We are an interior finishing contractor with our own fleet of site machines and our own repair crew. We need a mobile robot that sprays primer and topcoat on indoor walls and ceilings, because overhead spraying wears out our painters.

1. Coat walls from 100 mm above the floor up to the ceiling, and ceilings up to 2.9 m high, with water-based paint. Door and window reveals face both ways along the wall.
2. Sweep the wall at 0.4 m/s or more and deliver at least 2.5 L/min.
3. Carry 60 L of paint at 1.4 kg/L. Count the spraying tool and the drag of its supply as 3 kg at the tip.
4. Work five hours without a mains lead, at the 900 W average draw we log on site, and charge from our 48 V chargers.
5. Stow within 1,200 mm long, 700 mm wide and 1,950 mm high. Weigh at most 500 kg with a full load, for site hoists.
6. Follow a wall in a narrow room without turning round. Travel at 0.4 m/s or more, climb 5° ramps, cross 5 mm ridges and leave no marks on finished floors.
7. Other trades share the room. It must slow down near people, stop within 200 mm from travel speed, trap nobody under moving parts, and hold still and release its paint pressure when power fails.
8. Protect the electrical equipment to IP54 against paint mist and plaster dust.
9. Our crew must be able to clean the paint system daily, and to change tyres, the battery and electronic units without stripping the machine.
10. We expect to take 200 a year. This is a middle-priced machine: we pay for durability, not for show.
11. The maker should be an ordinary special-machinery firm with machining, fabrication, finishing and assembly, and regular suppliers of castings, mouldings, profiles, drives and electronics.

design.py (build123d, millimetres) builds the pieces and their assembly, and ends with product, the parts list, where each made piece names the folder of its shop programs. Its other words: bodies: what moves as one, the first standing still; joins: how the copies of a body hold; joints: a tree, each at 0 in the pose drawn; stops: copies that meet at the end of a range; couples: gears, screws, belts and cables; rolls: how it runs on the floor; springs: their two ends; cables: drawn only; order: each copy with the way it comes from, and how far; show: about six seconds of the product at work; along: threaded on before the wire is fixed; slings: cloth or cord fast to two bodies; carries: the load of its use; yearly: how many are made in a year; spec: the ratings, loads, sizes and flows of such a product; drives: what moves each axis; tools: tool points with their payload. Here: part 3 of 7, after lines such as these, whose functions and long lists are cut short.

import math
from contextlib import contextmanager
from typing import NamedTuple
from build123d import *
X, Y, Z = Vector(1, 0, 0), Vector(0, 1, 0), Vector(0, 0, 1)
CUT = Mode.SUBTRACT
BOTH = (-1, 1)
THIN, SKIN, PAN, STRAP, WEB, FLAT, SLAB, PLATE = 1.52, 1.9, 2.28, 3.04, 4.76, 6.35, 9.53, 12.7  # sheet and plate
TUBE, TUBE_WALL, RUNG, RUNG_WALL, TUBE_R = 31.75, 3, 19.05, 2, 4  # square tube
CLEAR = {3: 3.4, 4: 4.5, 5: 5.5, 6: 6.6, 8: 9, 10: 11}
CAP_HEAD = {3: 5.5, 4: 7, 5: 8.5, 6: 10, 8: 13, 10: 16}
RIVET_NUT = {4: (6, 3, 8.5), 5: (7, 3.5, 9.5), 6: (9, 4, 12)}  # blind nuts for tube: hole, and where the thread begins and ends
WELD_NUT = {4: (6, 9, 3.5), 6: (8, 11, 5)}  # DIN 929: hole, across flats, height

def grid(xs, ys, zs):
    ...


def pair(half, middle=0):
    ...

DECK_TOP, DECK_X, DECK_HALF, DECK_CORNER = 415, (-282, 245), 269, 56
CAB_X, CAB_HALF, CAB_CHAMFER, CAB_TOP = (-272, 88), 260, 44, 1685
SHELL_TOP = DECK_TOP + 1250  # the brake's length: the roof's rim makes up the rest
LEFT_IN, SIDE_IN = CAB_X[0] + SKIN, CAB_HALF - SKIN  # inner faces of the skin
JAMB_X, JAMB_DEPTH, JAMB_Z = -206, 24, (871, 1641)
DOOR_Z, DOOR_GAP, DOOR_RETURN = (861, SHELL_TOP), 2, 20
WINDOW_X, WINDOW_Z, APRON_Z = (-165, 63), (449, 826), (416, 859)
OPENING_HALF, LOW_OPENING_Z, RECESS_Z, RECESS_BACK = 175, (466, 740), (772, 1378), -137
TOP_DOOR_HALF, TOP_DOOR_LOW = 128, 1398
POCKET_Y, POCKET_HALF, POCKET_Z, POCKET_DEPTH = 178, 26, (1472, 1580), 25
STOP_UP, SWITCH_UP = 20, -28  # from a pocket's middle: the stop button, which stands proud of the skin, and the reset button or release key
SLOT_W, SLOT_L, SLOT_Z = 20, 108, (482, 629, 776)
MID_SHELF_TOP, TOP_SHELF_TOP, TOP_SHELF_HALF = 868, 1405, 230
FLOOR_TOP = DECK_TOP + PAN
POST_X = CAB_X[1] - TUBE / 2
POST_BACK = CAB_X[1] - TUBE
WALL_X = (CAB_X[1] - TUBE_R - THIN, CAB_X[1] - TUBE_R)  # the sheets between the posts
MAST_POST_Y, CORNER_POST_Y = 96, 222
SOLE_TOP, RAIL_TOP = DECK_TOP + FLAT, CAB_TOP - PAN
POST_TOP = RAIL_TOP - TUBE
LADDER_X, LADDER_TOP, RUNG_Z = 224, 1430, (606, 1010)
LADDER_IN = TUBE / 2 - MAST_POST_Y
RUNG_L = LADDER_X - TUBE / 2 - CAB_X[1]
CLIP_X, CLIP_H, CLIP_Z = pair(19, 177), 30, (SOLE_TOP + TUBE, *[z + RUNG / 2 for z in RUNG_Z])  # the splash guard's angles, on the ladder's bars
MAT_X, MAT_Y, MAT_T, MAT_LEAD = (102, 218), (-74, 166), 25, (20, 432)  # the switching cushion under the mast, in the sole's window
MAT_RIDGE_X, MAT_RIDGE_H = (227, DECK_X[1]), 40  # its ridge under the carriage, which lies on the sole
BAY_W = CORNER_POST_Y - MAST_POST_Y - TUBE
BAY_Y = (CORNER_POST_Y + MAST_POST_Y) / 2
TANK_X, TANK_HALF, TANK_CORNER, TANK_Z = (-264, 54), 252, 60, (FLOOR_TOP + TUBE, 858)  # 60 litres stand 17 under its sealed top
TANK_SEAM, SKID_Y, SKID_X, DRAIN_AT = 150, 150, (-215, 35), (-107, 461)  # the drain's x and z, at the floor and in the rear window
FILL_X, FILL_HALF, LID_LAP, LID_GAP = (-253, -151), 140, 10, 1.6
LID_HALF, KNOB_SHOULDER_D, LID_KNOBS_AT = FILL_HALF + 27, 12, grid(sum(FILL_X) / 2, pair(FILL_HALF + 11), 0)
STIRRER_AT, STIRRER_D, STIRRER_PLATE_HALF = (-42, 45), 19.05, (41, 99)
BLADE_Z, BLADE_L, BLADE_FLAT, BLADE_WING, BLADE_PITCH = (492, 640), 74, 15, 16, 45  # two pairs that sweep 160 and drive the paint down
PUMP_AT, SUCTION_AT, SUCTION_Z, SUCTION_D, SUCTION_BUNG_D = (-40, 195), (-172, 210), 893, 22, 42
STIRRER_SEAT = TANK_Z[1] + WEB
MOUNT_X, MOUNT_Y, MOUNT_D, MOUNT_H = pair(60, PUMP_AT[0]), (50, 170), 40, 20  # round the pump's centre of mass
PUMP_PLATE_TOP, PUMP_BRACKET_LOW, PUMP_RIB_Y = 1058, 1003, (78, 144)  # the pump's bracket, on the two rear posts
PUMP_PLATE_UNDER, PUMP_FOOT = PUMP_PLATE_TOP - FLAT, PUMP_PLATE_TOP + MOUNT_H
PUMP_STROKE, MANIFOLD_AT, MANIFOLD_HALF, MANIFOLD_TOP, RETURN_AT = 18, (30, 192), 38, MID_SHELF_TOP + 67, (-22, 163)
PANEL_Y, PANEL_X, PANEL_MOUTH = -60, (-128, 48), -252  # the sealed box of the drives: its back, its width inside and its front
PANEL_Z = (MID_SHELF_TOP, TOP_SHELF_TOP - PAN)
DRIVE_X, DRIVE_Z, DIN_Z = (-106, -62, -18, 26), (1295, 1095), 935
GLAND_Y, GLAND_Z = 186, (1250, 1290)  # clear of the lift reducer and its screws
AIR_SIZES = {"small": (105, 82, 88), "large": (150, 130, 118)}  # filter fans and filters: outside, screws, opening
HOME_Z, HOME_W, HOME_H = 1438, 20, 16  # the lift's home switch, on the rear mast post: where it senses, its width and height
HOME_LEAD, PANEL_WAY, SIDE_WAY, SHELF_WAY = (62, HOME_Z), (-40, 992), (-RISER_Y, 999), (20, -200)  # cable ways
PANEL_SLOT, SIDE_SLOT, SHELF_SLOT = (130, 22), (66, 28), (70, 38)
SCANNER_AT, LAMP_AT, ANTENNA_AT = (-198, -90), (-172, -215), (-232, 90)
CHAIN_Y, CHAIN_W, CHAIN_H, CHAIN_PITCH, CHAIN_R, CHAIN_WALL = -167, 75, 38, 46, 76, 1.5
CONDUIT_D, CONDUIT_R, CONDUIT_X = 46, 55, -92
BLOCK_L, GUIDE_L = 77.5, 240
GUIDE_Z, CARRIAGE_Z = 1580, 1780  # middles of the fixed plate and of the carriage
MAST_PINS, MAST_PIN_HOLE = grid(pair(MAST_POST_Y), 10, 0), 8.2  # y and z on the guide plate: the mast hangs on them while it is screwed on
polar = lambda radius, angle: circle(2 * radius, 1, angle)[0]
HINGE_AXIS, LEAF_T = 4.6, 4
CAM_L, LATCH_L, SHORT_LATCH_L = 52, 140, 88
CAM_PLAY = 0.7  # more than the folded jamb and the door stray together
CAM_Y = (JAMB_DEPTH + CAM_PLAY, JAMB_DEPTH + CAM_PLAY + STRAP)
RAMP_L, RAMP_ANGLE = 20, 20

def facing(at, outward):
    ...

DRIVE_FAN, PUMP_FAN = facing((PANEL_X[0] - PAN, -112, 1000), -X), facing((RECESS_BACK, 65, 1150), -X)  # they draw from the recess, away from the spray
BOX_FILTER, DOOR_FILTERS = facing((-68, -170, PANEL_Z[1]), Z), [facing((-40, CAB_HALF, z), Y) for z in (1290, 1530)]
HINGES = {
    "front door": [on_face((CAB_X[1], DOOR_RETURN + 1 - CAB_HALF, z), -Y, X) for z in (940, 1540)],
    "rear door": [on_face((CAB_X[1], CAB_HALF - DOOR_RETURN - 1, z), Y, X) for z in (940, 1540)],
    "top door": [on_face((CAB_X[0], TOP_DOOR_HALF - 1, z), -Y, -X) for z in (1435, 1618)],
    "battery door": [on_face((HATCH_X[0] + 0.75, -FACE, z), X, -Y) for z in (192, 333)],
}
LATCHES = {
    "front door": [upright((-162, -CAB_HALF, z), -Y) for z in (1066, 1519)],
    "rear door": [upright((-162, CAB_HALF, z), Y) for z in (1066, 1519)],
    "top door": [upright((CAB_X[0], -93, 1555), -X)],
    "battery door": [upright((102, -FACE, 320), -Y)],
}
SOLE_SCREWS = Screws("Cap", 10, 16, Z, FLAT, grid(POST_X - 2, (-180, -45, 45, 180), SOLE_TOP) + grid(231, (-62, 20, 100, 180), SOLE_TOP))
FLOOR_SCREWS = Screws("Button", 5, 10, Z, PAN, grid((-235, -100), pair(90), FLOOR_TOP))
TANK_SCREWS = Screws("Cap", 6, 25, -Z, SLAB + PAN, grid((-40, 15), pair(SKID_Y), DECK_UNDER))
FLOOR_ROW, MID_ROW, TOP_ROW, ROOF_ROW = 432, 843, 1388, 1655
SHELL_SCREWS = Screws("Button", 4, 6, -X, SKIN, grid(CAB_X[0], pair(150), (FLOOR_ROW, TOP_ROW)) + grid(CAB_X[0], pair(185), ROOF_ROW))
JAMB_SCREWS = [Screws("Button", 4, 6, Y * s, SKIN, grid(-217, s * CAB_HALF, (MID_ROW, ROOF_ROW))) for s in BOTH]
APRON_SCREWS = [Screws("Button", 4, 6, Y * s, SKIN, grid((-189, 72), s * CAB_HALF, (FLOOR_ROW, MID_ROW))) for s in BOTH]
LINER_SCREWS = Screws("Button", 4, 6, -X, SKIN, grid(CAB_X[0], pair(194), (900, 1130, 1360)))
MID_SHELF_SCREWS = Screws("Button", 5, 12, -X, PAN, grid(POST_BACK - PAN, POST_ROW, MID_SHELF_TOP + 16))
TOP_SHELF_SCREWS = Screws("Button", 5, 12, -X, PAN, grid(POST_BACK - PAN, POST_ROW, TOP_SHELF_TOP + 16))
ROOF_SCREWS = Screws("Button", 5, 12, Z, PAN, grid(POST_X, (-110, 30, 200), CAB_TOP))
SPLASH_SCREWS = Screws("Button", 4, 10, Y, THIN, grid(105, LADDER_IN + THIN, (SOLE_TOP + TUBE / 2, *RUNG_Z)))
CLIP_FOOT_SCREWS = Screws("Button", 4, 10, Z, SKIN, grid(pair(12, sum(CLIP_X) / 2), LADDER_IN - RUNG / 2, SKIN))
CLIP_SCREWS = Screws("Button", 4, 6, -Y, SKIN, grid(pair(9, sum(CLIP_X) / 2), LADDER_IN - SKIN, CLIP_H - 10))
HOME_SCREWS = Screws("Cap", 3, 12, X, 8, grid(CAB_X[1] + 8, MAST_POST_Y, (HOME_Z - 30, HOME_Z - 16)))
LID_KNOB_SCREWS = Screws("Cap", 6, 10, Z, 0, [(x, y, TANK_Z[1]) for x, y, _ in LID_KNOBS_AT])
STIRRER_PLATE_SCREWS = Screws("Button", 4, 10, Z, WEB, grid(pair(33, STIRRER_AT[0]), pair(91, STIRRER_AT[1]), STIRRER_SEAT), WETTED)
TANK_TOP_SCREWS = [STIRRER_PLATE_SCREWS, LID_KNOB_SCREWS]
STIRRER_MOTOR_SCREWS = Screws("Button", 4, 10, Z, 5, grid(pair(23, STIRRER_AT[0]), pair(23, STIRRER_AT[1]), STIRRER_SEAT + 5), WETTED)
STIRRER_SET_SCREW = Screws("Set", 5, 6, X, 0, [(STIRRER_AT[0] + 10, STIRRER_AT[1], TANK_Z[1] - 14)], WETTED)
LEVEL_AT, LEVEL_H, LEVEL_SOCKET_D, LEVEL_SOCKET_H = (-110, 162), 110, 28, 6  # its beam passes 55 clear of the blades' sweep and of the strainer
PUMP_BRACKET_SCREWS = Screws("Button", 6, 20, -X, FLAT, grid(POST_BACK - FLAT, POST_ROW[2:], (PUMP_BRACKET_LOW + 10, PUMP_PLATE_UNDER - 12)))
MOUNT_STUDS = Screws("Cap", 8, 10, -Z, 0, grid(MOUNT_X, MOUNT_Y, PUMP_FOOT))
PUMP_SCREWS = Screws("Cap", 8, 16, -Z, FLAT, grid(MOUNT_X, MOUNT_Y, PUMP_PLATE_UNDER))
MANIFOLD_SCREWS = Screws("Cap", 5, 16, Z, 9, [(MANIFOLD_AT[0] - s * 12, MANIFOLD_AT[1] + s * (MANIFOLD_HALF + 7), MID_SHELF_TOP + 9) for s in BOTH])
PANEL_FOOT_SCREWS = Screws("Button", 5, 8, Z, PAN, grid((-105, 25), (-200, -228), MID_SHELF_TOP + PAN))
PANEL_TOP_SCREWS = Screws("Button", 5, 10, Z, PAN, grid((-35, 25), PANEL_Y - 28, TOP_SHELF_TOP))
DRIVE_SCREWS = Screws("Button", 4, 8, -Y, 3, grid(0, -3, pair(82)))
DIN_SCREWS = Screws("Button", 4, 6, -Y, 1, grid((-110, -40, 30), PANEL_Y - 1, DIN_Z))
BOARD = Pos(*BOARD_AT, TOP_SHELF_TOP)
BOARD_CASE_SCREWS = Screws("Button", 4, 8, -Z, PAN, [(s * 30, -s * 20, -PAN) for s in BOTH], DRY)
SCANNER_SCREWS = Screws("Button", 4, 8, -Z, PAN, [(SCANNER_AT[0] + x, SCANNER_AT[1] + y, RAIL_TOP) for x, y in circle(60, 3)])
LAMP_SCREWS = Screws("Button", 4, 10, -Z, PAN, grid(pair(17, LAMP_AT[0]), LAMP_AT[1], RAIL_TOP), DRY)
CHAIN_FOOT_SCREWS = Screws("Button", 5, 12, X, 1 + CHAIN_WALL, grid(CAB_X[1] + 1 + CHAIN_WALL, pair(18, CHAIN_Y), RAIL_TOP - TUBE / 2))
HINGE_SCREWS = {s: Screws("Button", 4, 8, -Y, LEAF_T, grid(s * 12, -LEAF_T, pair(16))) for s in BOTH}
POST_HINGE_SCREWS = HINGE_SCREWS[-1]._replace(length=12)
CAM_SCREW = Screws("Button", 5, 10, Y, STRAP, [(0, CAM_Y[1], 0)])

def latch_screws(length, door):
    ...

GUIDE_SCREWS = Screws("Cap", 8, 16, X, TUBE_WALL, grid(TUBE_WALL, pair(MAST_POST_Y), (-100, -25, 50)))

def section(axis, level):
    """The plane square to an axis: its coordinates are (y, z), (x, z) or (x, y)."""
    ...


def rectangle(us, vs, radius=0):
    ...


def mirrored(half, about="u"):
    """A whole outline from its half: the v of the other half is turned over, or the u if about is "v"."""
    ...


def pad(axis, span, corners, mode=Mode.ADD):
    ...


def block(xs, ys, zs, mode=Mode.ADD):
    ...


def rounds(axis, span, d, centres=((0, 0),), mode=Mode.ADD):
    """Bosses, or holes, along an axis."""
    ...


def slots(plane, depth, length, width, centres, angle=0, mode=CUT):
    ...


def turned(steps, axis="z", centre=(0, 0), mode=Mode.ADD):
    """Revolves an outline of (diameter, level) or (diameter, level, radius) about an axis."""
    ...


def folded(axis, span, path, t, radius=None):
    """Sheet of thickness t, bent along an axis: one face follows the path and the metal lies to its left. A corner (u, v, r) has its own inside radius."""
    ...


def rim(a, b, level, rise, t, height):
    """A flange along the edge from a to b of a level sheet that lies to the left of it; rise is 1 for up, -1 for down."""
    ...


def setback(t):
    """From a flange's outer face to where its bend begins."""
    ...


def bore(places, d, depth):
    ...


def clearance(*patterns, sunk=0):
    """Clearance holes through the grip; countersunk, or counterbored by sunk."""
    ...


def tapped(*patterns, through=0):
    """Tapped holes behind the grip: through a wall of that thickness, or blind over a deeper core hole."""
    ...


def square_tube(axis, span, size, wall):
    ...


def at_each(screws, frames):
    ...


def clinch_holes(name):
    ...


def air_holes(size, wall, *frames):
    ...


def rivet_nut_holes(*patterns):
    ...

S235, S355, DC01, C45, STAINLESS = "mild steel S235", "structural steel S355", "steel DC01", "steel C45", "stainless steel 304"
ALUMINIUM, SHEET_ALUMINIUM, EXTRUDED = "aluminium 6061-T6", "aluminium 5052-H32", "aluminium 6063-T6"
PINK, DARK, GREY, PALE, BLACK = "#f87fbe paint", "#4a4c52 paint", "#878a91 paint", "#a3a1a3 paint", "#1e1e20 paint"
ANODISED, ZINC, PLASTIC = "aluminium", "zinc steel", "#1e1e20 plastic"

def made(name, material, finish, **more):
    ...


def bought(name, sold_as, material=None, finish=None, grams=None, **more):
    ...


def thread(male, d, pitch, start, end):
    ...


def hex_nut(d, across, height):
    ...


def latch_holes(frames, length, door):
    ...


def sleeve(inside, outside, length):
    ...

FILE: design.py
@bought("Switching mat", "pressure-sensitive foam cushion 143 x 240, 25 thick, made to shape, ISO 13856-3, 24 V, two channels", "foam", "black rubber")
def make_switching_mat():
    """Lies under mast, reducer and carriage. A hand that is pressed 5 into it stops the lift, and it gives 10 more.."""
    (step_x, end), top, ridge = MAT_RIDGE_X, DECK_TOP + MAT_T, DECK_TOP + MAT_RIDGE_H
    with BuildPart() as mat:
        pad("y", MAT_Y, [(MAT_X[0], DECK_TOP), (MAT_X[1], DECK_TOP), (MAT_X[1], SOLE_TOP), (end, SOLE_TOP), (end, ridge, 3), (step_x, ridge, 3), (step_x, top), (MAT_X[0], top, 3)])
        rounds("z", (SOLE_TOP, SOLE_TOP + SOLE_SCREWS.d), CAP_HEAD[SOLE_SCREWS.d] + 2, SOLE_SCREWS.seats[4:], CUT)
    return mat.part


def post(y, holes=lambda here: None):
    """A tall post about its own middle line, at the height where it stands."""
    here = Pos(-POST_X, -y)
    with BuildPart() as tube:
        square_tube("z", (SOLE_TOP, POST_TOP), TUBE, TUBE_WALL)
        rivet_nut_holes(*[s._replace(seats=[p for p in s.seats if p[1] == y]).moved(here) for s in (MID_SHELF_SCREWS, TOP_SHELF_SCREWS, PUMP_BRACKET_SCREWS)[:2 + (y > 0)]])
        rounds("x", (-TUBE / 2, TUBE_WALL - TUBE / 2), 4.5, [(0, SOLE_TOP + 50)], CUT)  # vent
        holes(here)
    return tube.part


@made("Mast post", S235, PINK)
def make_mast_post():
    def holes(here):
        heights = [(0, GUIDE_Z + z) for _, y, z in GUIDE_SCREWS.seats if y > 0]
        rounds("x", (TUBE / 2 - TUBE_WALL, TUBE / 2), CLEAR[GUIDE_SCREWS.d], heights, CUT)
        rounds("x", (-TUBE / 2, TUBE_WALL - TUBE / 2), 15, heights, CUT)  # the screws' heads pass this wall
        rounds("x", (TUBE / 2 - TUBE_WALL, TUBE / 2), MAST_PIN_HOLE, [(0, GUIDE_Z + MAST_PINS[0][1])], CUT)
        tapped(HOME_SCREWS.moved(here), through=TUBE_WALL)

    return post(MAST_POST_Y, holes)


@made("Front corner post", S235, PINK)
def make_front_corner_post():
    return post(-CORNER_POST_Y, lambda here: rivet_nut_holes(*at_each(POST_HINGE_SCREWS, [here * h for h in HINGES["front door"]])))


@made("Rear corner post", S235, PINK)
def make_rear_corner_post():
    return post(CORNER_POST_Y, lambda here: rivet_nut_holes(*at_each(POST_HINGE_SCREWS, [here * h for h in HINGES["rear door"]])))


@made("Top rail", S235, PINK)
def make_top_rail():
    here = Pos(-POST_X, 0, TUBE / 2 - RAIL_TOP)
    with BuildPart() as rail:
        square_tube("y", pair(CORNER_POST_Y + TUBE / 2), TUBE, TUBE_WALL)
        rivet_nut_holes(ROOF_SCREWS.moved(here), CHAIN_FOOT_SCREWS.moved(here))
    return rail.part


@made("Ladder post", S235, PINK)
def make_ladder_post():
    with BuildPart() as tube:
        square_tube("z", (SOLE_TOP, LADDER_TOP - TUBE), TUBE, TUBE_WALL)
        rounds("y", (-TUBE / 2, TUBE_WALL - TUBE / 2), 6, [(0, SOLE_TOP + 19)], CUT)  # vent and drain
    return tube.part


@made("Ladder head", S235, PINK)
def make_ladder_head():
    with BuildPart() as tube:
        square_tube("x", (CAB_X[1], LADDER_X + TUBE / 2), TUBE, TUBE_WALL)
    return tube.part


@bought("Tube plug", "ribbed plug for square tube 1 1/4 inch", "LDPE", PLASTIC)
def make_tube_plug():
    with BuildPart() as plug:
        pad("x", (0, 2), rectangle(pair(TUBE / 2), pair(TUBE / 2), TUBE_R))
        pad("x", (-12, 0), rectangle(pair(TUBE / 2 - TUBE_WALL), pair(TUBE / 2 - TUBE_WALL), TUBE_R - TUBE_WALL))
        pad("x", (-12, 0), rectangle(pair(10), pair(10), 1), CUT)
    return plug.part


def rung(size, wall):
    with BuildPart() as tube:
        square_tube("x", (CAB_X[1], CAB_X[1] + RUNG_L), size, wall)
        rounds("y", (size / 2 - wall, size / 2), RIVET_NUT[SPLASH_SCREWS.d][0], {(p[0], 0) for p in SPLASH_SCREWS.seats}, CUT)
        rounds("z", (size / 2 - wall, size / 2), RIVET_NUT[CLIP_FOOT_SCREWS.d][0], [(p[0], (size - RUNG) / 2) for p in CLIP_FOOT_SCREWS.seats], CUT)
    return tube.part


@made("Ladder foot", S235, PINK)
def make_ladder_foot():
    return rung(TUBE, TUBE_WALL)


@made("Rung", S235, PINK)
def make_rung():
    return rung(RUNG, RUNG_WALL)


def wall_sheet(width, top):
    pad("x", WALL_X, rectangle(pair(width / 2), (SOLE_TOP, top)))


@made("Front wall", DC01, PINK)
def make_front_wall():
    with BuildPart() as wall:
        wall_sheet(BAY_W, POST_TOP)
    return wall.part


@made("Rear wall", DC01, PINK)
def make_rear_wall():
    with BuildPart() as wall:
        wall_sheet(BAY_W, POST_TOP)
        for d, z in zip((20.2, 16.2), GLAND_Z):
            rounds("x", WALL_X, d, [(GLAND_Y - BAY_Y, z)], CUT)
    return wall.part


@made("Middle wall", DC01, PINK)
def make_middle_wall():
    with BuildPart() as wall:
        wall_sheet(2 * MAST_POST_Y - TUBE, GUIDE_Z - GUIDE_L / 2 + 2)
        rounds("x", WALL_X, 6, [MAT_LEAD, HOME_LEAD], CUT)
    return wall.part


@made("Splash guard", STAINLESS, "stainless steel")
def make_splash_guard():
    with BuildPart() as guard:
        pad("y", (LADDER_IN, LADDER_IN + THIN), rectangle((CAB_X[1] + 6, LADDER_X - TUBE / 2 - 6), (SOLE_TOP + 6, CLIP_Z[-1] + CLIP_H), 3))
        clearance(SPLASH_SCREWS)
        clinch_holes("Splash guard")
    return guard.part


@made("Guard clip", DC01, BLACK)
def make_guard_clip():
    with BuildPart() as clip:
        folded("x", CLIP_X, [(LADDER_IN - RUNG, 0), (LADDER_IN, 0), (LADDER_IN, CLIP_H)], SKIN)
        clearance(CLIP_FOOT_SCREWS, CLIP_SCREWS)
    return clip.part


@bought("Home switch", "inductive home switch 24 V, range 4 on steel", "PBT-GF30", PLASTIC, 25)
def make_home_switch():  # it looks along +x, where all but the flag passes 19 away or more
    with BuildPart() as switch:
        pad("x", (CAB_X[1], CAB_X[1] + HOME_H), rectangle(pair(HOME_W / 2, MAST_POST_Y), (HOME_Z - 36, HOME_Z + HOME_W / 2), 2))
        clearance(HOME_SCREWS, sunk=HOME_H - HOME_SCREWS.grip)
    return switch.part


# ================================================================ pans and skin
SIDE_FLAT = SIDE_IN - setback(PAN)
SIDE_RIM = (CAB_X[0] + CAB_CHAMFER + 3, CAB_X[1] - 5)  # where the pans' front and rear flanges run
LEFT_RIM = CAB_HALF - CAB_CHAMFER - 3
EAR = CORNER_POST_Y + TUBE / 2 + 6  # the pans reach past the corner posts outside this


def side_rims(level, rise, height):
    rim((SIDE_RIM[0], -SIDE_IN), (SIDE_RIM[1], -SIDE_IN), level, rise, PAN, height)
    rim((SIDE_RIM[1], SIDE_IN), (SIDE_RIM[0], SIDE_IN), level, rise, PAN, height)


def round_stirrer(grow, radius):
    return rectangle(*[pair(half + grow, at) for half, at in zip(STIRRER_PLATE_HALF, STIRRER_AT)], radius)


@made("Floor pan", STAINLESS, "stainless steel")
def make_floor_pan():
    left, right, height = LEFT_IN + setback(PAN), POST_BACK - 7, FLOOR_ROW + 10 - DECK_TOP
    with BuildPart() as pan:
        pad("z", (DECK_TOP, FLOOR_TOP), mirrored([(right, EAR), (SIDE_RIM[1], EAR), (SIDE_RIM[1], SIDE_FLAT), (SIDE_RIM[0], SIDE_FLAT), (left, LEFT_RIM)]))
        side_rims(DECK_TOP, 1, height)
        rim((LEFT_IN, LEFT_RIM), (LEFT_IN, -LEFT_RIM), DECK_TOP, 1, PAN, height)
        clearance(FLOOR_SCREWS, TANK_SCREWS)
        clinch_holes("Floor pan")
    return pan.part


@made("Middle shelf", DC01, PINK)
def make_middle_shelf():
    span, right, left, inner = (MID_SHELF_TOP - PAN, MID_SHELF_TOP), POST_BACK - setback(PAN), LEFT_IN + 2, OPENING_HALF + 1
    with BuildPart() as shelf:
        pad("z", span, mirrored([(right, EAR), (SIDE_RIM[1], EAR), (SIDE_RIM[1], SIDE_FLAT), (SIDE_RIM[0], SIDE_FLAT), (left, LEFT_RIM - 2), (left, inner), (RECESS_BACK - 1, inner, 6)]))
        side_rims(MID_SHELF_TOP, -1, MID_SHELF_TOP - MID_ROW + 9)
        rim((POST_BACK, 10 - EAR), (POST_BACK, EAR - 10), span[0], 1, PAN, 28)
        pad("z", span, round_stirrer(3, 6), CUT)
        rounds("z", span, SUCTION_BUNG_D + 12, [SUCTION_AT], CUT)
        rounds("z", span, 16, [RETURN_AT], CUT)
        rounds("z", span, LEVEL_SOCKET_D + 4, [LEVEL_AT], CUT)
        clearance(MID_SHELF_SCREWS)
        clinch_holes("Middle shelf")
    return shelf.part


@made("Top shelf", DC01, PINK)
def make_top_shelf():
    span, left, right = (TOP_SHELF_TOP - PAN, TOP_SHELF_TOP), LEFT_IN + setback(PAN), POST_BACK - setback(PAN)
    with BuildPart() as shelf:
        pad("z", span, mirrored([(right, TOP_SHELF_HALF + 2), (left + 18, TOP_SHELF_HALF + 2), (left, LEFT_RIM)]))
        pad("z", span, rectangle((PANEL_X[0] + 4, PANEL_X[1] - 4), (PANEL_MOUTH, -114), 5), CUT)  # over the drives' box, for its filter and cable entry
        rim((LEFT_IN, OPENING_HALF - 6), (LEFT_IN, 6 - OPENING_HALF), TOP_SHELF_TOP, -1, PAN, TOP_SHELF_TOP - RECESS_Z[1])
        rim((POST_BACK, -TOP_SHELF_HALF - 2), (POST_BACK, TOP_SHELF_HALF + 2), span[0], 1, PAN, 28)
        clearance(TOP_SHELF_SCREWS, PANEL_TOP_SCREWS, BOARD_CASE_SCREWS.moved(BOARD))
        clinch_holes("Top shelf")
    return shelf.part

@made("Roof", DC01, PINK)
def make_roof():
    span, left, height = (RAIL_TOP, CAB_TOP), LEFT_IN + setback(PAN), CAB_TOP - ROOF_ROW + 10
    corner = [Vector(LEFT_IN, CAB_HALF - CAB_CHAMFER - 0.8), Vector(CAB_X[0] + CAB_CHAMFER + 0.8, SIDE_IN)]  # ends of the chamfer, inside the skin
    along, inward = Vector(1, 1).normalized(), Vector(1, -1).normalized()
    a, b = corner[0] + along * 4, corner[1] - along * 4
    fold = [(p + inward * setback(PAN)).to_tuple()[:2] for p in (b, a)]
    with BuildPart() as roof:
        pad("z", span, mirrored([(CAB_X[1], EAR), (SIDE_RIM[1], EAR), (SIDE_RIM[1], SIDE_FLAT), (SIDE_RIM[0] + 2, SIDE_FLAT), *fold, (left, LEFT_RIM - 2)]))
        rim((SIDE_RIM[0] + 2, -SIDE_IN), (SIDE_RIM[1], -SIDE_IN), CAB_TOP, -1, PAN, height)
        rim((SIDE_RIM[1], SIDE_IN), (SIDE_RIM[0] + 2, SIDE_IN), CAB_TOP, -1, PAN, height)
        rim((LEFT_IN, LEFT_RIM - 2), (LEFT_IN, 2 - LEFT_RIM), CAB_TOP, -1, PAN, height)
        rim((b.X, b.Y), (a.X, a.Y), CAB_TOP, -1, PAN, height)
        rim((a.X, -a.Y), (b.X, -b.Y), CAB_TOP, -1, PAN, height)
        rounds("z", span, CONDUIT_D - 6, [(CONDUIT_X, CHAIN_Y)], CUT)
        rounds("z", span, 14, [SCANNER_AT, LAMP_AT], CUT)
        rounds("z", span, 8.5, [ANTENNA_AT], CUT)
        clearance(ROOF_SCREWS, SCANNER_SCREWS, LAMP_SCREWS)
        clinch_holes("Roof")
    return roof.part


@made("Shell", DC01, PINK)
def make_shell():
    """The left face with both chamfered corners and the doors' jambs."""
    face, jamb_bend = (CAB_X[0], LEFT_IN), JAMB_X - setback(SKIN)
    half = [(JAMB_X, CAB_HALF - JAMB_DEPTH), (JAMB_X, CAB_HALF), (CAB_X[0] + CAB_CHAMFER, CAB_HALF), (CAB_X[0], CAB_HALF - CAB_CHAMFER)]
    with BuildPart() as shell:
        folded("z", (DECK_TOP, SHELL_TOP), mirrored(half), SKIN)
        for zs in ((DECK_TOP, JAMB_Z[0]), (JAMB_Z[1], SHELL_TOP)):
            block((jamb_bend, JAMB_X), pair(CAB_HALF), zs, CUT)
        for zs in (LOW_OPENING_Z, RECESS_Z):
            pad("x", face, rectangle(pair(OPENING_HALF), zs, 5), CUT)
        pad("x", face, rectangle(pair(TOP_DOOR_HALF), (TOP_DOOR_LOW, SHELL_TOP + 9), 3), CUT)
        for y in pair(POCKET_Y):
            pad("x", face, rectangle(pair(POCKET_HALF - 2, y), (POCKET_Z[0] + 2, POCKET_Z[1] - 2), 5), CUT)
        for s in BOTH:
            middle = (CAB_X[0] + CAB_CHAMFER / 2, s * (CAB_HALF - CAB_CHAMFER / 2), 0)
            inward = Vector(1, -s, 0).normalized()
            slots(Plane(middle, x_dir=Z, z_dir=inward), SKIN, SLOT_L, SLOT_W, [(z, 0) for z in SLOT_Z])
        clearance(SHELL_SCREWS, LINER_SCREWS, *JAMB_SCREWS)
        clinch_holes("Shell")
    return shell.part


@made("Button pocket", DC01, PINK)
def make_button_pocket():
    """A tray about the middle of its floor, open toward +z."""
    u, v, back = POCKET_HALF, (POCKET_Z[1] - POCKET_Z[0]) / 2, setback(SKIN)
    with BuildPart() as pocket:
        pad("z", (0, SKIN), rectangle(pair(u - back), pair(v - back)))
        for s in BOTH:
            rim((s * u, s * (back - v)), (s * u, s * (v - back)), 0, 1, SKIN, POCKET_DEPTH)
            rim((s * (u - back), s * v), (s * (back - u), s * v), 0, 1, SKIN, POCKET_DEPTH)
        rounds("z", (0, SKIN), 22.3, grid(0, (STOP_UP, SWITCH_UP), 0), CUT)  # IEC 60947 22 mm mounting holes
    return pocket.part


STOP_BUTTON = "emergency stop button 22 mm with two normally closed contacts"
BUTTON_STEM = [thread(True, 22, 1, (0, 0, 0), (0, 0, -12))]


@bought("Stop button", STOP_BUTTON, "PA6", "#c0281e plastic", threads=BUTTON_STEM)
def make_stop_button():
    with BuildPart() as button:
        turned([(0, -12), (22, -12), (22, SKIN), (29, SKIN), (29, 14), (20, 14), (20, 22), (40, 24), (40, 33, 6), (0, 35)])
    return button.part


def contact_block():
    with BuildPart() as contacts:
        pad("z", (-34, 0), rectangle(pair(15), pair(20), 3))
        rounds("z", (-13, 0), 22, mode=CUT)
    return contacts.part


BUTTON_SOCKET = [thread(False, 22, 1, (0, 0, 0), (0, 0, -13))]


@bought("Stop contacts", STOP_BUTTON + ", contact block", "PA6", PLASTIC, threads=BUTTON_SOCKET)
def make_stop_contacts():
    return contact_block()


@bought("Reset button", "push button 22 mm, IP65", "PA6", PLASTIC, threads=BUTTON_STEM)
def make_reset_button():
    with BuildPart() as button:
        turned([(0, -12), (22, -12), (22, SKIN), (29, SKIN), (29, 12), (23, 12), (23, 10), (0, 10)])
    return button.part


@bought("Release key", "key switch 22 mm with spring return, IP65", "PA6", PLASTIC, threads=BUTTON_STEM)
def make_release_key():
    with BuildPart() as switch:
        turned([(0, -12), (22, -12), (22, SKIN), (29, SKIN), (29, 12), (20, 14), (20, 20), (0, 20)])
        block(pair(1), pair(4), (14, 20), CUT)
    return switch.part


@bought("Switch contacts", "contact block for a 22 mm switch, two normally open contacts", "PA6", PLASTIC, threads=BUTTON_SOCKET)
def make_switch_contacts():
    return contact_block()


@made("Recess liner", DC01, "#d9508f paint")
def make_recess_liner():
    with BuildPart() as liner:
        folded("z", (MID_SHELF_TOP, TOP_SHELF_TOP - PAN - 1), mirrored([(LEFT_IN, 206), (LEFT_IN, OPENING_HALF), (RECESS_BACK, OPENING_HALF)]), SKIN)
        pad("x", (RECESS_BACK, RECESS_BACK + SKIN), rectangle(*[pair(AIR_SIZES["small"][0] / 2 + 1, at) for at in tuple(DRIVE_FAN.position)[1:]], 3), CUT)
        air_holes("large", SKIN, PUMP_FAN)
        clinch_holes("Recess liner")
    return liner.part


def side_panel(side, span, left_return):
    """The front (side -1) or rear panel's section, with its return on the right."""
    left, y = JAMB_X + DOOR_GAP, side * CAB_HALF
    path = [(left, y - side * 15)] * left_return + [(left, y), (CAB_X[1], y), (CAB_X[1], y - side * DOOR_RETURN)]
    folded("z", span, path[::-side], SKIN)


@made("Apron", DC01, PINK)
def make_apron():
    with BuildPart() as apron:
        side_panel(-1, APRON_Z, False)
        block((CAB_X[1] - setback(SKIN), CAB_X[1]), (-CAB_HALF, 0), (APRON_Z[0], SOLE_TOP + 1), CUT)
        block((CAB_X[1] - setback(SKIN), CAB_X[1]), (-CAB_HALF, 0), (sum(APRON_Z) - SOLE_TOP - 1, APRON_Z[1]), CUT)
        pad("y", (-CAB_HALF, -SIDE_IN), rectangle(WINDOW_X, WINDOW_Z, 5), CUT)
        clearance(APRON_SCREWS[0])
    return apron.part


def door(side, name):
    left = JAMB_X + DOOR_GAP
    side_panel(side, DOOR_Z, True)
    for zs in ((DOOR_Z[0], JAMB_Z[0]), (JAMB_Z[1], DOOR_Z[1])):
        block((left, left + setback(SKIN)), pair(CAB_HALF), zs, CUT)
    clinch_holes(name.capitalize())
    latch_holes(LATCHES[name], LATCH_L, SKIN)


@made("Front door", DC01, PINK)
def make_front_door():
    with BuildPart() as part:
        door(-1, "front door")
    return part.part


@bought("Door gasket", "self-adhesive EPDM foam frame 12 x 9", "foam", "black rubber")
def make_door_gasket():  # the front door is the lid of the drives' box, whose edges press it by a third
    xs, zs = (PANEL_X[0] - 7, PANEL_X[1] + 7), (PANEL_Z[0] + 0.5, PANEL_Z[1] - 0.5)
    with BuildPart() as gasket:
        pad("y", (-SIDE_IN, 9 - SIDE_IN), rectangle(xs, zs, 4))
        pad("y", (-SIDE_IN, 9 - SIDE_IN), rectangle((xs[0] + 12, xs[1] - 12), (zs[0] + 12, zs[1] - 12)), CUT)
    return gasket.part


@made("Rear door", DC01, PINK)
def make_rear_door():
    with BuildPart() as part:
        door(1, "rear door")
        air_holes("large", SKIN, *DOOR_FILTERS)
    return part.part


@made("Top door", DC01, PINK)
def make_top_door():
    with BuildPart() as part:
        pad("x", (CAB_X[0], LEFT_IN), rectangle(pair(TOP_DOOR_HALF - DOOR_GAP), (TOP_DOOR_LOW + DOOR_GAP, SHELL_TOP), 3))
        clinch_holes("Top door")
        latch_holes(LATCHES["top door"], LATCH_L, SKIN)
    return part.part


def hinge_leaf(side):
    pad("y", (-LEAF_T, 0), rectangle(sorted((side * 5, side * 19)), pair(25), 2))
    for zs in ((-25, -10.2), (10.2, 25)) if side < 0 else ((-10, 10),):
        rounds("z", zs, 9, [(0, -HINGE_AXIS)])
        block((0, side * 8), (-LEAF_T, -0.6), zs)
    clearance(HINGE_SCREWS[side])


@bought("Hinge leaf", "butt hinge 38 x 50", "zinc", "#c9c9cc paint")
def make_hinge_leaf():
    with BuildPart() as leaf:
        hinge_leaf(-1)
        rounds("z", pair(11), 4, [(0, -HINGE_AXIS)])
    return leaf.part


@bought("Hinge wing", "butt hinge 38 x 50", "zinc", "#c9c9cc paint")
def make_hinge_wing():
    with BuildPart() as wing:
        hinge_leaf(1)
        rounds("z", pair(11), 4.1, [(0, -HINGE_AXIS)], CUT)
    return wing.part


def latch_body(length):
    with BuildPart() as body:
        pad("y", (-7, 0), rectangle(pair(14), (20 - length, 20), 8))
        rounds("y", (0, CAM_Y[0] - 0.1), 20)
        rounds("y", (-7, CAM_Y[0]), 12.1, mode=CUT)
        tapped(latch_screws(length, 0), through=6.3)
    return body.part


def latch_handle(length):
    with BuildPart() as handle:
        pad("y", (-12, -7.1), rectangle(pair(9), (28 - length, 13), 7))
        rounds("y", (-7.1, CAM_Y[0]), 12)
        block(pair(4), (CAM_Y[0], CAM_Y[1] - 0.3), pair(4))
        tapped(CAM_SCREW._replace(grip=0), through=12)
    return handle.part


LATCH, SHORT_LATCH, LATCH_LOOK = "swing handle latch 140 with detent", "swing handle latch 88 with detent", "#e2dfe2 paint"
SPINDLE = [thread(False, 5, 0.8, (0, CAM_Y[1] - 0.3, 0), (0, CAM_Y[1] - 12, 0))]


@bought("Latch body", LATCH, "zinc", LATCH_LOOK, threads=latch_screws(LATCH_L, 0).threads(6.3))
def make_latch_body():
    return latch_body(LATCH_L)


@bought("Latch handle", LATCH, "zinc", LATCH_LOOK, threads=SPINDLE)
def make_latch_handle():
    return latch_handle(LATCH_L)


@bought("Short latch body", SHORT_LATCH, "zinc", LATCH_LOOK, threads=latch_screws(SHORT_LATCH_L, 0).threads(6.3))
def make_short_latch_body():
    return latch_body(SHORT_LATCH_L)


@bought("Short latch handle", SHORT_LATCH, "zinc", LATCH_LOOK, threads=SPINDLE)
def make_short_latch_handle():
    return latch_handle(SHORT_LATCH_L)


@made("Latch cam", S235, ZINC)
def make_latch_cam():
    with BuildPart() as cam:
        pad("y", CAM_Y, rectangle((-10, CAM_L), pair(10), 7))
        pad("y", CAM_Y, rectangle(pair(4.1), pair(4.1)), CUT)
    return cam.part


@made("Ramped cam", S235, ZINC)
def make_ramped_cam():  # its leading wing draws the front door onto the gasket
    run, rise = polar(RAMP_L, RAMP_ANGLE)
    with BuildPart() as cam:
        pad("y", CAM_Y, [(-10, -10, 7), (CAM_L, -10), (CAM_L, 10, 7), (-10, 10, 7)])
        folded("x", (CAM_L - 24, CAM_L), [(CAM_Y[0], -10), (CAM_Y[0], -13), (CAM_Y[0] + rise, -13 - run)], STRAP)
        pad("y", CAM_Y, rectangle(pair(4.1), pair(4.1)), CUT)
    return cam.part


@made("Cranked cam", S235, ZINC)
def make_cranked_cam():
    with BuildPart() as cam:
        folded("z", pair(10), [(-10, CAM_Y[0]), (27, CAM_Y[0]), (27, SKIN + CAM_PLAY), (CAM_L - 6, SKIN + CAM_PLAY)], STRAP)
        pad("y", CAM_Y, rectangle(pair(4.1), pair(4.1)), CUT)
    return cam.part


# ================================================================ tank and pump
TANK_LOOK = "#a2967a paint"  # the stainless weldment is primed outside


def tank_wall(side):
    path = [(TANK_X[0], side * TANK_SEAM), (TANK_X[0], side * TANK_HALF), (TANK_X[1], side * TANK_HALF), (TANK_X[1], side * TANK_SEAM)]
    folded("z", (TANK_Z[0] + PAN, TANK_Z[1] - PAN), path[::-side], THIN, TANK_CORNER - THIN)


@made("Tank wall", STAINLESS, TANK_LOOK)
def make_tank_wall():
    with BuildPart() as wall:
        tank_wall(-1)
    return wall.part


@made("Rear tank wall", STAINLESS, TANK_LOOK)
def make_rear_tank_wall():
    with BuildPart() as wall:
        tank_wall(1)
        rounds("y", (TANK_HALF - THIN, TANK_HALF), 16, [DRAIN_AT], CUT)
    return wall.part


@made("Tank side", STAINLESS, TANK_LOOK)
def make_tank_side():
    with BuildPart() as side:
        pad("x", (0, THIN), rectangle(pair(TANK_SEAM), (TANK_Z[0] + PAN, TANK_Z[1] - PAN)))
    return side.part


@made("Tank bottom", STAINLESS, TANK_LOOK)
def make_tank_bottom():
    span = (TANK_Z[0], TANK_Z[0] + PAN)
    with BuildPart() as bottom:
        pad("z", span, rectangle(TANK_X, pair(TANK_HALF), TANK_CORNER))
    return bottom.part


@bought("Drain cock", "weld-on drain cock 1/2 inch, stainless", "stainless steel", "stainless steel")
def make_drain_cock():  # it ends behind the safety edge
    ball = TANK_HALF + 16
    with BuildPart() as cock:
        rounds("y", (TANK_HALF, ball + 10), 20, [DRAIN_AT])
        rounds("z", (DRAIN_AT[1], DRAIN_AT[1] + 18), 9, [(DRAIN_AT[0], ball)])
        pad("z", (DRAIN_AT[1] + 18, DRAIN_AT[1] + 24), rectangle(pair(12, DRAIN_AT[0]), pair(5, ball), 3))  # its wing handle, shut
        for span in ((TANK_HALF, ball - 6), (ball + 6, ball + 10)):
            rounds("y", span, 15, [DRAIN_AT], CUT)
    return cock.part


@made("Tank top", STAINLESS, "#6b6a68 paint")
def make_tank_top():
    span = (TANK_Z[1] - PAN, TANK_Z[1])
    with BuildPart() as top:
        pad("z", span, rectangle(TANK_X, pair(TANK_HALF), TANK_CORNER))
        pad("z", span, rectangle(FILL_X, pair(FILL_HALF), 15), CUT)
        pad("z", span, rectangle(pair(35, STIRRER_AT[0]), pair(83, STIRRER_AT[1]), 8), CUT)  # the stirrer's blades pass
        rounds("z", span, SUCTION_BUNG_D, [SUCTION_AT], CUT)  # the strainer passes
        rounds("z", span, 16, [RETURN_AT], CUT)
        rounds("z", span, 20, [LEVEL_AT], CUT)
        for screws in TANK_TOP_SCREWS:
            bore(screws.places(screws.grip), WELD_NUT[screws.d][0], PAN)
    return top.part


@made("Tank skid", STAINLESS, TANK_LOOK)
def make_tank_skid():
    with BuildPart() as skid:
        square_tube("x", SKID_X, TUBE, TUBE_WALL)
        rounds("z", (-TUBE / 2, TUBE_WALL - TUBE / 2), RIVET_NUT[TANK_SCREWS.d][0], {(p[0], 0) for p in TANK_SCREWS.seats}, CUT)
    return skid.part


def lid_outline(grow=0):
    return rectangle((FILL_X[0] - LID_LAP - grow, FILL_X[1] + LID_LAP + grow), pair(LID_HALF + grow), 22 + grow)


LID_Z = (TANK_Z[1] + LID_GAP, TANK_Z[1] + LID_GAP + PAN)


@made("Tank lid", STAINLESS, "#6b6a68 paint")
def make_tank_lid():
    with BuildPart() as lid:
        pad("z", LID_Z, lid_outline())
        rounds("z", LID_Z, KNOB_SHOULDER_D + 0.5, LID_KNOBS_AT, CUT)
    return lid.part


@bought("Lid seal", "lid gasket with a raised edge, EPDM 2 thick", "rubber EPDM", "black rubber")
def make_lid_seal():
    low = LID_Z[0] - 2
    with BuildPart() as seal:
        pad("z", (low, LID_Z[1]), lid_outline(1.5))
        pad("z", LID_Z, lid_outline(), CUT)
        pad("z", (low, LID_Z[0]), rectangle(FILL_X, pair(FILL_HALF), 15), CUT)
        rounds("z", (low, LID_Z[0]), KNOB_SHOULDER_D + 0.5, LID_KNOBS_AT, CUT)
    return seal.part


@bought("Lid knob", "knurled shoulder screw 24, M6 x 10", "stainless steel", PLASTIC, threads=[thread(True, 6, 1, (0, 0, 0), (0, 0, -LID_KNOB_SCREWS.length))])
def make_lid_knob():  # its shoulder sets the gasket's squeeze
    neck = LID_GAP + PAN
    with BuildPart() as knob:
        turned([(0, -LID_KNOB_SCREWS.length), (6, -LID_KNOB_SCREWS.length), (6, 0), (KNOB_SHOULDER_D, 0), (KNOB_SHOULDER_D, neck), (19, neck), (14, neck + 8), (24, neck + 10), (24, neck + 17, 2), (0, neck + 17)])
    return knob.part


@made("Stirrer plate", STAINLESS, "stainless steel")
def make_stirrer_plate():  # bedded in sealant
    span = (TANK_Z[1], STIRRER_SEAT)
    with BuildPart() as plate:
        pad("z", span, round_stirrer(0, 5))
        rounds("z", span, 22, [STIRRER_AT], CUT)
        clearance(STIRRER_PLATE_SCREWS)
        tapped(STIRRER_MOTOR_SCREWS, through=WEB)
    return plate.part


STIRRER_DRIVE = "brushless motor 24 V 25 W with planetary gear 50:1, driver, encoder and shaft seal"


@bought("Stirrer motor", STIRRER_DRIVE, "aluminium", BLACK, 700)
def make_stirrer_motor():
    z = STIRRER_SEAT
    with BuildPart() as motor:
        pad("z", (z, z + STIRRER_MOTOR_SCREWS.grip), rectangle(pair(29, STIRRER_AT[0]), pair(29, STIRRER_AT[1]), 5))
        turned([(0, z + 5), (52, z + 5), (52, z + 55), (46, z + 55), (46, z + 115, 3), (0, z + 115)], "z", STIRRER_AT)
        rounds("z", (z, z + 30), 10.1, [STIRRER_AT], CUT)
        clearance(STIRRER_MOTOR_SCREWS)
    return motor.part


@bought("Stirrer output", STIRRER_DRIVE, "stainless steel")
def make_stirrer_output():
    with BuildPart() as output:
        rounds("z", (TANK_Z[1] - 24, STIRRER_SEAT + 29.9), 10, [STIRRER_AT])
        block(pair(2, STIRRER_AT[0] + 6), pair(6, STIRRER_AT[1]), (TANK_Z[1] - 24, TANK_Z[1] - 4), CUT)
    return output.part


@made("Stirrer shaft", STAINLESS, "stainless steel")
def make_stirrer_shaft():
    top = TANK_Z[1] - 4
    with BuildPart() as shaft:
        rounds("z", (BLADE_Z[0] - 12, top), STIRRER_D, [STIRRER_AT])
        rounds("z", (top - 22, top), 10.02, [STIRRER_AT], CUT)
        tapped(STIRRER_SET_SCREW, through=8)
    return shaft.part


@made("Stirrer blade", STAINLESS, "stainless steel")
def make_stirrer_blade():
    """One arm, about the shaft's axis."""
    tip, rise = BLADE_FLAT + BLADE_WING, BLADE_WING * math.tan(math.radians(BLADE_PITCH))
    with BuildPart() as blade:
        folded("y", (5, BLADE_L), [(-tip, -rise), (-BLADE_FLAT, 0), (BLADE_FLAT, 0), (tip, rise)], PAN)
        rounds("z", (0, PAN), STIRRER_D, mode=CUT)
    return blade.part


@bought("Level sensor", "ultrasonic level sensor 24 V on a vented focusing tube M18", "PBT-GF30", PLASTIC, 60, threads=[thread(True, 18, 1, (0, 0, 0), (0, 0, -12))])
def make_level_sensor():  # the tube takes up its blind zone, and the tank breathes through it
    with BuildPart() as sensor:
        turned([(14, -12), (18, -12), (18, 0), (24, 0), (24, 5), (20, 5), (20, LEVEL_H - 4), (10, LEVEL_H), (0, LEVEL_H), (0, 70), (14, 70)])
        rounds("x", pair(10), 4, [(0, 60)], CUT)
    return sensor.part


@bought("Sensor socket", "weld-on socket M18x1, stainless", STAINLESS, "stainless steel", threads=[thread(False, 18, 1, (0, 0, 0), (0, 0, LEVEL_SOCKET_H))])
def make_sensor_socket():
    return sleeve(18, LEVEL_SOCKET_D, LEVEL_SOCKET_H)


PUMP = "airless piston pump with brushless motor 48 V 1500 W and encoder, 3 L/min at 15 MPa"
PUMP_AXIS_Z, WET_TOP = PUMP_FOOT + 68, PUMP_FOOT + 9
PUMP_PLUG = (-115, sum(MOUNT_Y) / 2, PUMP_AXIS_Z - 15)
PUMP_BED_X, PUMP_BED_Y = [(low - MOUNT_D / 2, high + MOUNT_D / 2) for low, high in (MOUNT_X, MOUNT_Y)]


@made("Pump plate", S235, PINK)
def make_pump_plate():  # notched for the pump's cable, and toward the rear door for its cylinder
    span, (front, rear), left, right = (PUMP_PLATE_UNDER, PUMP_PLATE_TOP), PUMP_BED_Y, PUMP_BED_X[0], POST_BACK - 2
    with BuildPart() as plate:
        pad("z", span, [(left, front, 18), (right, front, 18), (right, rear, 3), (left, rear, 18)])
        rounds("z", span, 60, [PUMP_AT], CUT)
        rounds("z", span, 44, [PUMP_PLUG], CUT)
        clearance(PUMP_SCREWS)
    return plate.part


@made("Pump back plate", S235, PINK)
def make_pump_back_plate():
    with BuildPart() as plate:
        pad("x", (POST_BACK - FLAT, POST_BACK), rectangle((PUMP_RIB_Y[0] - 10, CORNER_POST_Y + TUBE / 2), (PUMP_BRACKET_LOW, PUMP_PLATE_UNDER), 3))
        clearance(PUMP_BRACKET_SCREWS)
    return plate.part


@made("Pump rib", S235, PINK)
def make_pump_rib():  # the outlet hose passes under its slope
    root, tip, top = POST_BACK - FLAT, MOUNT_X[0] + 8, PUMP_PLATE_UNDER
    with BuildPart() as plate:
        pad("y", pair(WEB / 2), [(root, PUMP_BRACKET_LOW), (root, top - 6), (root - 6, top), (tip, top), (tip, top - 10, 3), (PUMP_AT[0] + 14, top - 20, 20), (root - 10, PUMP_BRACKET_LOW, 5)])
    return plate.part


@bought("Pump mount", "rubber mount 40 x 20, 70 Shore A, M8 stud and M8 hole", "rubber", "black rubber", 70,
        threads=[thread(True, 8, 1.25, (0, 0, 0), (0, 0, -MOUNT_STUDS.length)), thread(False, 8, 1.25, (0, 0, MOUNT_H), (0, 0, MOUNT_H - 11))])
def make_pump_mount():  # 900 N/mm along it and 100 across: the pump rocks at 21 Hz, above its load pulses of 15 Hz at most
    with BuildPart() as mount:
        turned([(0, -MOUNT_STUDS.length), (8, -MOUNT_STUDS.length), (8, 0), (MOUNT_D, 0), (MOUNT_D, MOUNT_H), (8, MOUNT_H), (8, MOUNT_H - 11), (0, MOUNT_H - 11)])
    return mount.part


@bought("Pump drive", PUMP, "aluminium", "#2f4f8f paint", 12500, threads=MOUNT_STUDS.threads(WET_TOP - PUMP_FOOT))
def make_pump_drive():
    """Motor with its fan cowl, gear and crank housing, and foot."""
    x = PUMP_AT[0]
    with BuildPart() as drive:
        pad("z", (PUMP_FOOT, WET_TOP), rectangle(PUMP_BED_X, PUMP_BED_Y, 18))
        slots(section("z", PUMP_FOOT), WET_TOP - PUMP_FOOT, 96, 52, [PUMP_AT])
        block(pair(30, x), (PUMP_BED_Y[0], 150), (WET_TOP, PUMP_AXIS_Z - 30))
        turned([(0, -22), (84, -22), (100, -10), (100, 25), (94, 25), (94, 150), (0, 150)], "y", (x, PUMP_AXIS_Z))
        pad("y", (150, 226), [(x - 48, WET_TOP), (x + 48, WET_TOP), (x + 72, PUMP_AXIS_Z, 30), (x + 60, PUMP_AXIS_Z + 80, 45), (x - 60, PUMP_AXIS_Z + 80, 45), (x - 72, PUMP_AXIS_Z, 30)])
        rounds("z", (WET_TOP, WET_TOP + 52), 30, [PUMP_AT], CUT)
        block((PUMP_PLUG[0] - 11, x), pair(12, PUMP_PLUG[1]), (PUMP_PLUG[2], PUMP_PLUG[2] + 30))  # keyed angle plug
        rounds("z", (PUMP_FOOT, WET_TOP), 44, [PUMP_PLUG], CUT)
        tapped(MOUNT_STUDS, through=WET_TOP - PUMP_FOOT)
    return drive.part


WET_LOW, PISTON_Z, OUTLET_Z = WET_TOP - 150, WET_TOP - 105, WET_TOP - 68
PUMP_BORE, PUMP_ROD_D = 22, 16  # the rod has half the piston's area, so both strokes deliver alike


@bought("Pump cylinder", PUMP, "stainless steel", "stainless steel", threads=[thread(False, 26, 1.5, (*PUMP_AT, WET_TOP), (*PUMP_AT, WET_TOP - 22))])
def make_pump_cylinder():  # with its two ears and its outlet, 1/4 NPT
    x, y = PUMP_AT
    with BuildPart() as cylinder:
        turned([(0, WET_LOW), (40, WET_LOW), (40, WET_TOP - 60), (46, WET_TOP - 56), (46, WET_TOP), (0, WET_TOP)], "z", PUMP_AT)
        slots(section("z", WET_TOP - 10), 10, 88, 26, [PUMP_AT], mode=Mode.ADD)
        rounds("y", (y - 34, y), 20, [(x, OUTLET_Z)])
        turned([(0, WET_LOW), (26, WET_LOW), (26, WET_LOW + 18), (PUMP_BORE, WET_LOW + 18), (PUMP_BORE, WET_TOP - 42), (PUMP_ROD_D + 0.1, WET_TOP - 42), (PUMP_ROD_D + 0.1, WET_TOP - 36),
                (26, WET_TOP - 36), (26, WET_TOP), (0, WET_TOP)], "z", PUMP_AT, CUT)
        rounds("y", (y - 34, y), 7, [(x, OUTLET_Z)], CUT)
    return cylinder.part


def v_packings(inside, outside, low):
    """A stack of V-rings between its glands."""
    middle = (inside + outside) / 2
    with BuildPart() as stack:
        turned([(inside, low), (outside, low), (outside, low + 14), (middle, low + 17), (inside, low + 14)], "z", PUMP_AT)
    return stack.part


@bought("Throat packing", PUMP, "PTFE", "#2456c8 plastic")
def make_throat_packing():
    return v_packings(PUMP_ROD_D + 0.02, 26, WET_TOP - 36)


@bought("Packing nut", PUMP, "brass", "brass", threads=[thread(True, 26, 1.5, (*PUMP_AT, WET_TOP), (*PUMP_AT, WET_TOP - 20))])
def make_packing_nut():
    inside = PUMP_ROD_D + 0.2
    with BuildPart() as nut:
        turned([(inside, WET_TOP - 22), ((PUMP_ROD_D + 26) / 2, WET_TOP - 19), (26, WET_TOP - 22), (26, WET_TOP + 8), (20, WET_TOP + 8), (20, WET_TOP - 10), (inside, WET_TOP - 10)], "z", PUMP_AT)
    return nut.part


@bought("Pump rod", PUMP, "stainless steel", "stainless steel")
def make_pump_rod():
    """The piston with its packing land and outlet passage."""
    low, top = PISTON_Z - 18, WET_TOP + 52 - PUMP_STROKE / 2
    with BuildPart() as rod:
        turned([(8, low), (PUMP_BORE - 0.05, low), (PUMP_BORE - 0.05, PISTON_Z), (PUMP_ROD_D, PISTON_Z), (PUMP_ROD_D, top), (0, top), (0, PISTON_Z + 14), (8, PISTON_Z + 14)], "z", PUMP_AT)
        for z in (PISTON_Z + 9, top - 8):
            rounds("x", pair(12, PUMP_AT[0]), 5, [(PUMP_AT[1], z)], CUT)
    return rod.part


@bought("Intake valve", PUMP, "stainless steel", "stainless steel")
def make_intake_valve():
    """Ball seat and elbow, with a hand union for the suction hose."""
    (x, y), foot = PUMP_AT, SUCTION_Z - 12
    with BuildPart() as valve:
        turned([(0, foot), (28, foot), (28, WET_LOW - 26), (42, WET_LOW - 20), (42, WET_LOW), (26, WET_LOW), (26, WET_LOW + 18), (0, WET_LOW + 18)], "z", PUMP_AT)
        rounds("x", (x - 30, x), SUCTION_D, [(y, SUCTION_Z)])
        turned([(0, WET_LOW + 18), (16, WET_LOW + 18), (16, WET_LOW - 2), (10, WET_LOW - 5), (10, WET_LOW - 20), (18, WET_LOW - 30), (18, foot + 3), (0, foot + 3)], "z", PUMP_AT, CUT)
        rounds("x", (x - 30, x), 16, [(y, SUCTION_Z)], CUT)
    return valve.part


SUCTION_SET = "suction tube 22 with strainer, hose tail and rubber bung"


@bought("Suction tube", SUCTION_SET, "stainless steel", "stainless steel")
def make_suction_tube():  # it lifts out behind the rear door, to be washed
    (x, y), foot, top = SUCTION_AT, TANK_Z[0] + 8, SUCTION_Z + 14
    with BuildPart() as tube:
        turned([(0, foot), (38, foot), (38, foot + 30), (SUCTION_D, foot + 40), (SUCTION_D, SUCTION_Z - 14), (28, SUCTION_Z - 14), (28, top, 4), (0, top)], "z", SUCTION_AT)
        rounds("x", (x, x + 24), SUCTION_D, [(y, SUCTION_Z)])
        turned([(0, foot + 2), (34, foot + 2), (34, foot + 28), (19, foot + 38), (19, top - 4), (0, top - 4)], "z", SUCTION_AT, CUT)
        rounds("x", (x, x + 24), 16, [(y, SUCTION_Z)], CUT)
        for z in (8, 15, 22):
            rounds("x", pair(20, x), 4, [(y, foot + z)], CUT)
    return tube.part


@bought("Suction bung", SUCTION_SET, "rubber EPDM", "black rubber")
def make_suction_bung():
    z, tight = TANK_Z[1], SUCTION_BUNG_D + 0.6
    with BuildPart() as bung:
        turned([(SUCTION_D, z - 14), (SUCTION_BUNG_D - 3, z - 14), (tight, z - 6), (tight, z), (SUCTION_BUNG_D + 8, z), (SUCTION_BUNG_D + 8, z + 6), (SUCTION_D, z + 6)], "z", SUCTION_AT)
    return bung.part


@bought("Intake ball", PUMP, "stainless steel", "stainless steel")
def make_intake_ball():
    with BuildPart() as ball:
        with Locations((*PUMP_AT, WET_LOW - 0.2)):
            Sphere(6.85)
    return ball.part


FILTER_AT, MANIFOLD_SIDE = (MANIFOLD_AT[0] + 2, MANIFOLD_AT[1] + 19), MANIFOLD_AT[0] - 20
INLET_AT, RETURN_Z, SENSOR_AT, FILTER_TOP = (MANIFOLD_AT[0] + 12, MID_SHELF_TOP + 27), MID_SHELF_TOP + 32, (RETURN_AT[1] + 5, MID_SHELF_TOP + 55), MANIFOLD_TOP + 65
RELIEF, DUMP = facing((MANIFOLD_SIDE, MANIFOLD_AT[1] + 25, MID_SHELF_TOP + 25), -X), Pos(MANIFOLD_AT[0], MANIFOLD_AT[1] - 21, MANIFOLD_TOP)
CARTRIDGE = [thread(True, 16, 1.5, (0, 0, 0), (0, 0, -12))]


@bought("Manifold", "filter manifold 25 MPa with 60-mesh filter, pressure sensor 24 V, drain valve and two ports M16x1.5 to its return", "aluminium", ANODISED, 950,
        threads=[thread(False, 16, 1.5, port.position, (port * Pos(0, 0, -14)).position) for port in (RELIEF, DUMP)])
def make_manifold():
    (x, y), z, back = MANIFOLD_AT, MID_SHELF_TOP, MANIFOLD_AT[1] + MANIFOLD_HALF
    with BuildPart() as manifold:
        pad("z", (z, z + MANIFOLD_SCREWS.grip), rectangle(pair(20, x), pair(MANIFOLD_HALF + 14, y), 4))
        block(pair(20, x), pair(MANIFOLD_HALF, y), (z, MANIFOLD_TOP))
        turned([(0, MANIFOLD_TOP), (36, MANIFOLD_TOP), (36, FILTER_TOP - 10, 6), (0, FILTER_TOP - 10)], "z", FILTER_AT)
        rounds("z", (FILTER_TOP - 16, FILTER_TOP), 16, [(FILTER_AT[0] + 8, FILTER_AT[1])])  # outlet, 1/4 NPSM
        turned([(0, back), (12, back), (12, back + 11), (22, back + 11), (22, back + 22, 3), (0, back + 22)], "y", (x + 8, z + 40))
        rounds("x", (MANIFOLD_SIDE - 24, MANIFOLD_SIDE), 18, [SENSOR_AT])
        bore([RELIEF, DUMP], 16, 14)
        clearance(MANIFOLD_SCREWS)
    return manifold.part


@bought("Relief valve", "spring-loaded relief valve for paint, set to 18 MPa, 6 L/min, M16x1.5", "stainless steel", "stainless steel", threads=CARTRIDGE)
def make_relief_valve():
    with BuildPart() as valve:
        turned([(0, -12), (16, -12), (16, 8), (18, 8), (18, 32, 2), (0, 32)])
        add(hex_nut(10, 19, 8))
    return valve.part


@bought("Dump valve", "normally open solenoid valve 25 MPa, coil 24 V 14 W, M16x1.5", "stainless steel", PLASTIC, 260, threads=CARTRIDGE)
def make_dump_valve():  # lets the pressure off whenever the stop circuit opens
    with BuildPart() as valve:
        turned([(0, -12), (16, -12), (16, 8), (30, 8), (30, 50, 2), (0, 50)])
        add(hex_nut(10, 22, 8))
    return valve.part


# ================================================================ electrics
BOX_BACK = PANEL_Y + PAN


@made("Drive panel", SHEET_ALUMINIUM, ANODISED)
def make_drive_panel():  # floor, back and top of the drives' box, which keeps out mist, dust and a burst hose's paint
    (low, top), lip = PANEL_Z, 16
    with BuildPart() as panel:
        folded("x", PANEL_X, [(PANEL_MOUTH, low + lip), (PANEL_MOUTH, low), (BOX_BACK, low), (BOX_BACK, top), (PANEL_MOUTH, top), (PANEL_MOUTH, top - lip)], PAN)
        slots(section("y", BOX_BACK), PAN, *PANEL_SLOT, [PANEL_WAY])
        slots(section("z", top - PAN), PAN, *SHELF_SLOT, [SHELF_WAY], 90)
        air_holes("small", PAN, BOX_FILTER)
        clearance(PANEL_FOOT_SCREWS)
        clinch_holes("Drive panel")
    return panel.part


def box_side(x):
    pad("x", (x, x + PAN), rectangle((PANEL_MOUTH, BOX_BACK), PANEL_Z, setback(PAN)))


@made("Left box side", SHEET_ALUMINIUM, ANODISED)
def make_left_box_side():
    with BuildPart() as side:
        box_side(PANEL_X[0] - PAN)
        air_holes("small", PAN, DRIVE_FAN)
        clinch_holes("Left box side")
    return side.part


@made("Right box side", SHEET_ALUMINIUM, ANODISED)
def make_right_box_side():
    with BuildPart() as side:
        box_side(PANEL_X[1])
        slots(section("x", PANEL_X[1]), PAN, *SIDE_SLOT, [SIDE_WAY])
    return side.part

def book_drive():
    """A drive that stands on its back edge, with fins on one side and its plugs in front."""
    with BuildPart() as drive:
        block(pair(17), (-110, 0), pair(75))
        block(pair(12), (-DRIVE_SCREWS.grip, 0), pair(89))
        for y in range(-100, -9, 12):
            block((11, 17), (y, y + 6), pair(75), CUT)
        for z in (-55, -15, 25):
            block((-12, 2), (-120, -110), (z, z + 30))
        clearance(DRIVE_SCREWS)
    return drive.part


@bought("Dual drive", "two-channel servo drive 48 V, 15 A peak each, CAN, with brake outputs and safe torque off", "aluminium", BLACK, 620)
def make_dual_drive():
    return book_drive()


@bought("Power drive", "servo drive 48 V, 60 A peak, CAN, with brake output and safe torque off", "aluminium", BLACK, 750)
def make_power_drive():
    return book_drive()


@bought("DIN rail", "top-hat rail EN 60715 35 x 7.5", "steel", ZINC)
def make_din_rail():
    y = PANEL_Y
    with BuildPart() as rail:
        pad("x", (PANEL_X[0] + 4, PANEL_X[1] - 4), [(u, DIN_Z + v) for u, v in mirrored([(y, 13.5), (y - 6.5, 13.5), (y - 6.5, 17.5), (y - 7.5, 17.5), (y - 7.5, 12.5), (y - 1, 12.5)])])
        clearance(DIN_SCREWS)
    return rail.part
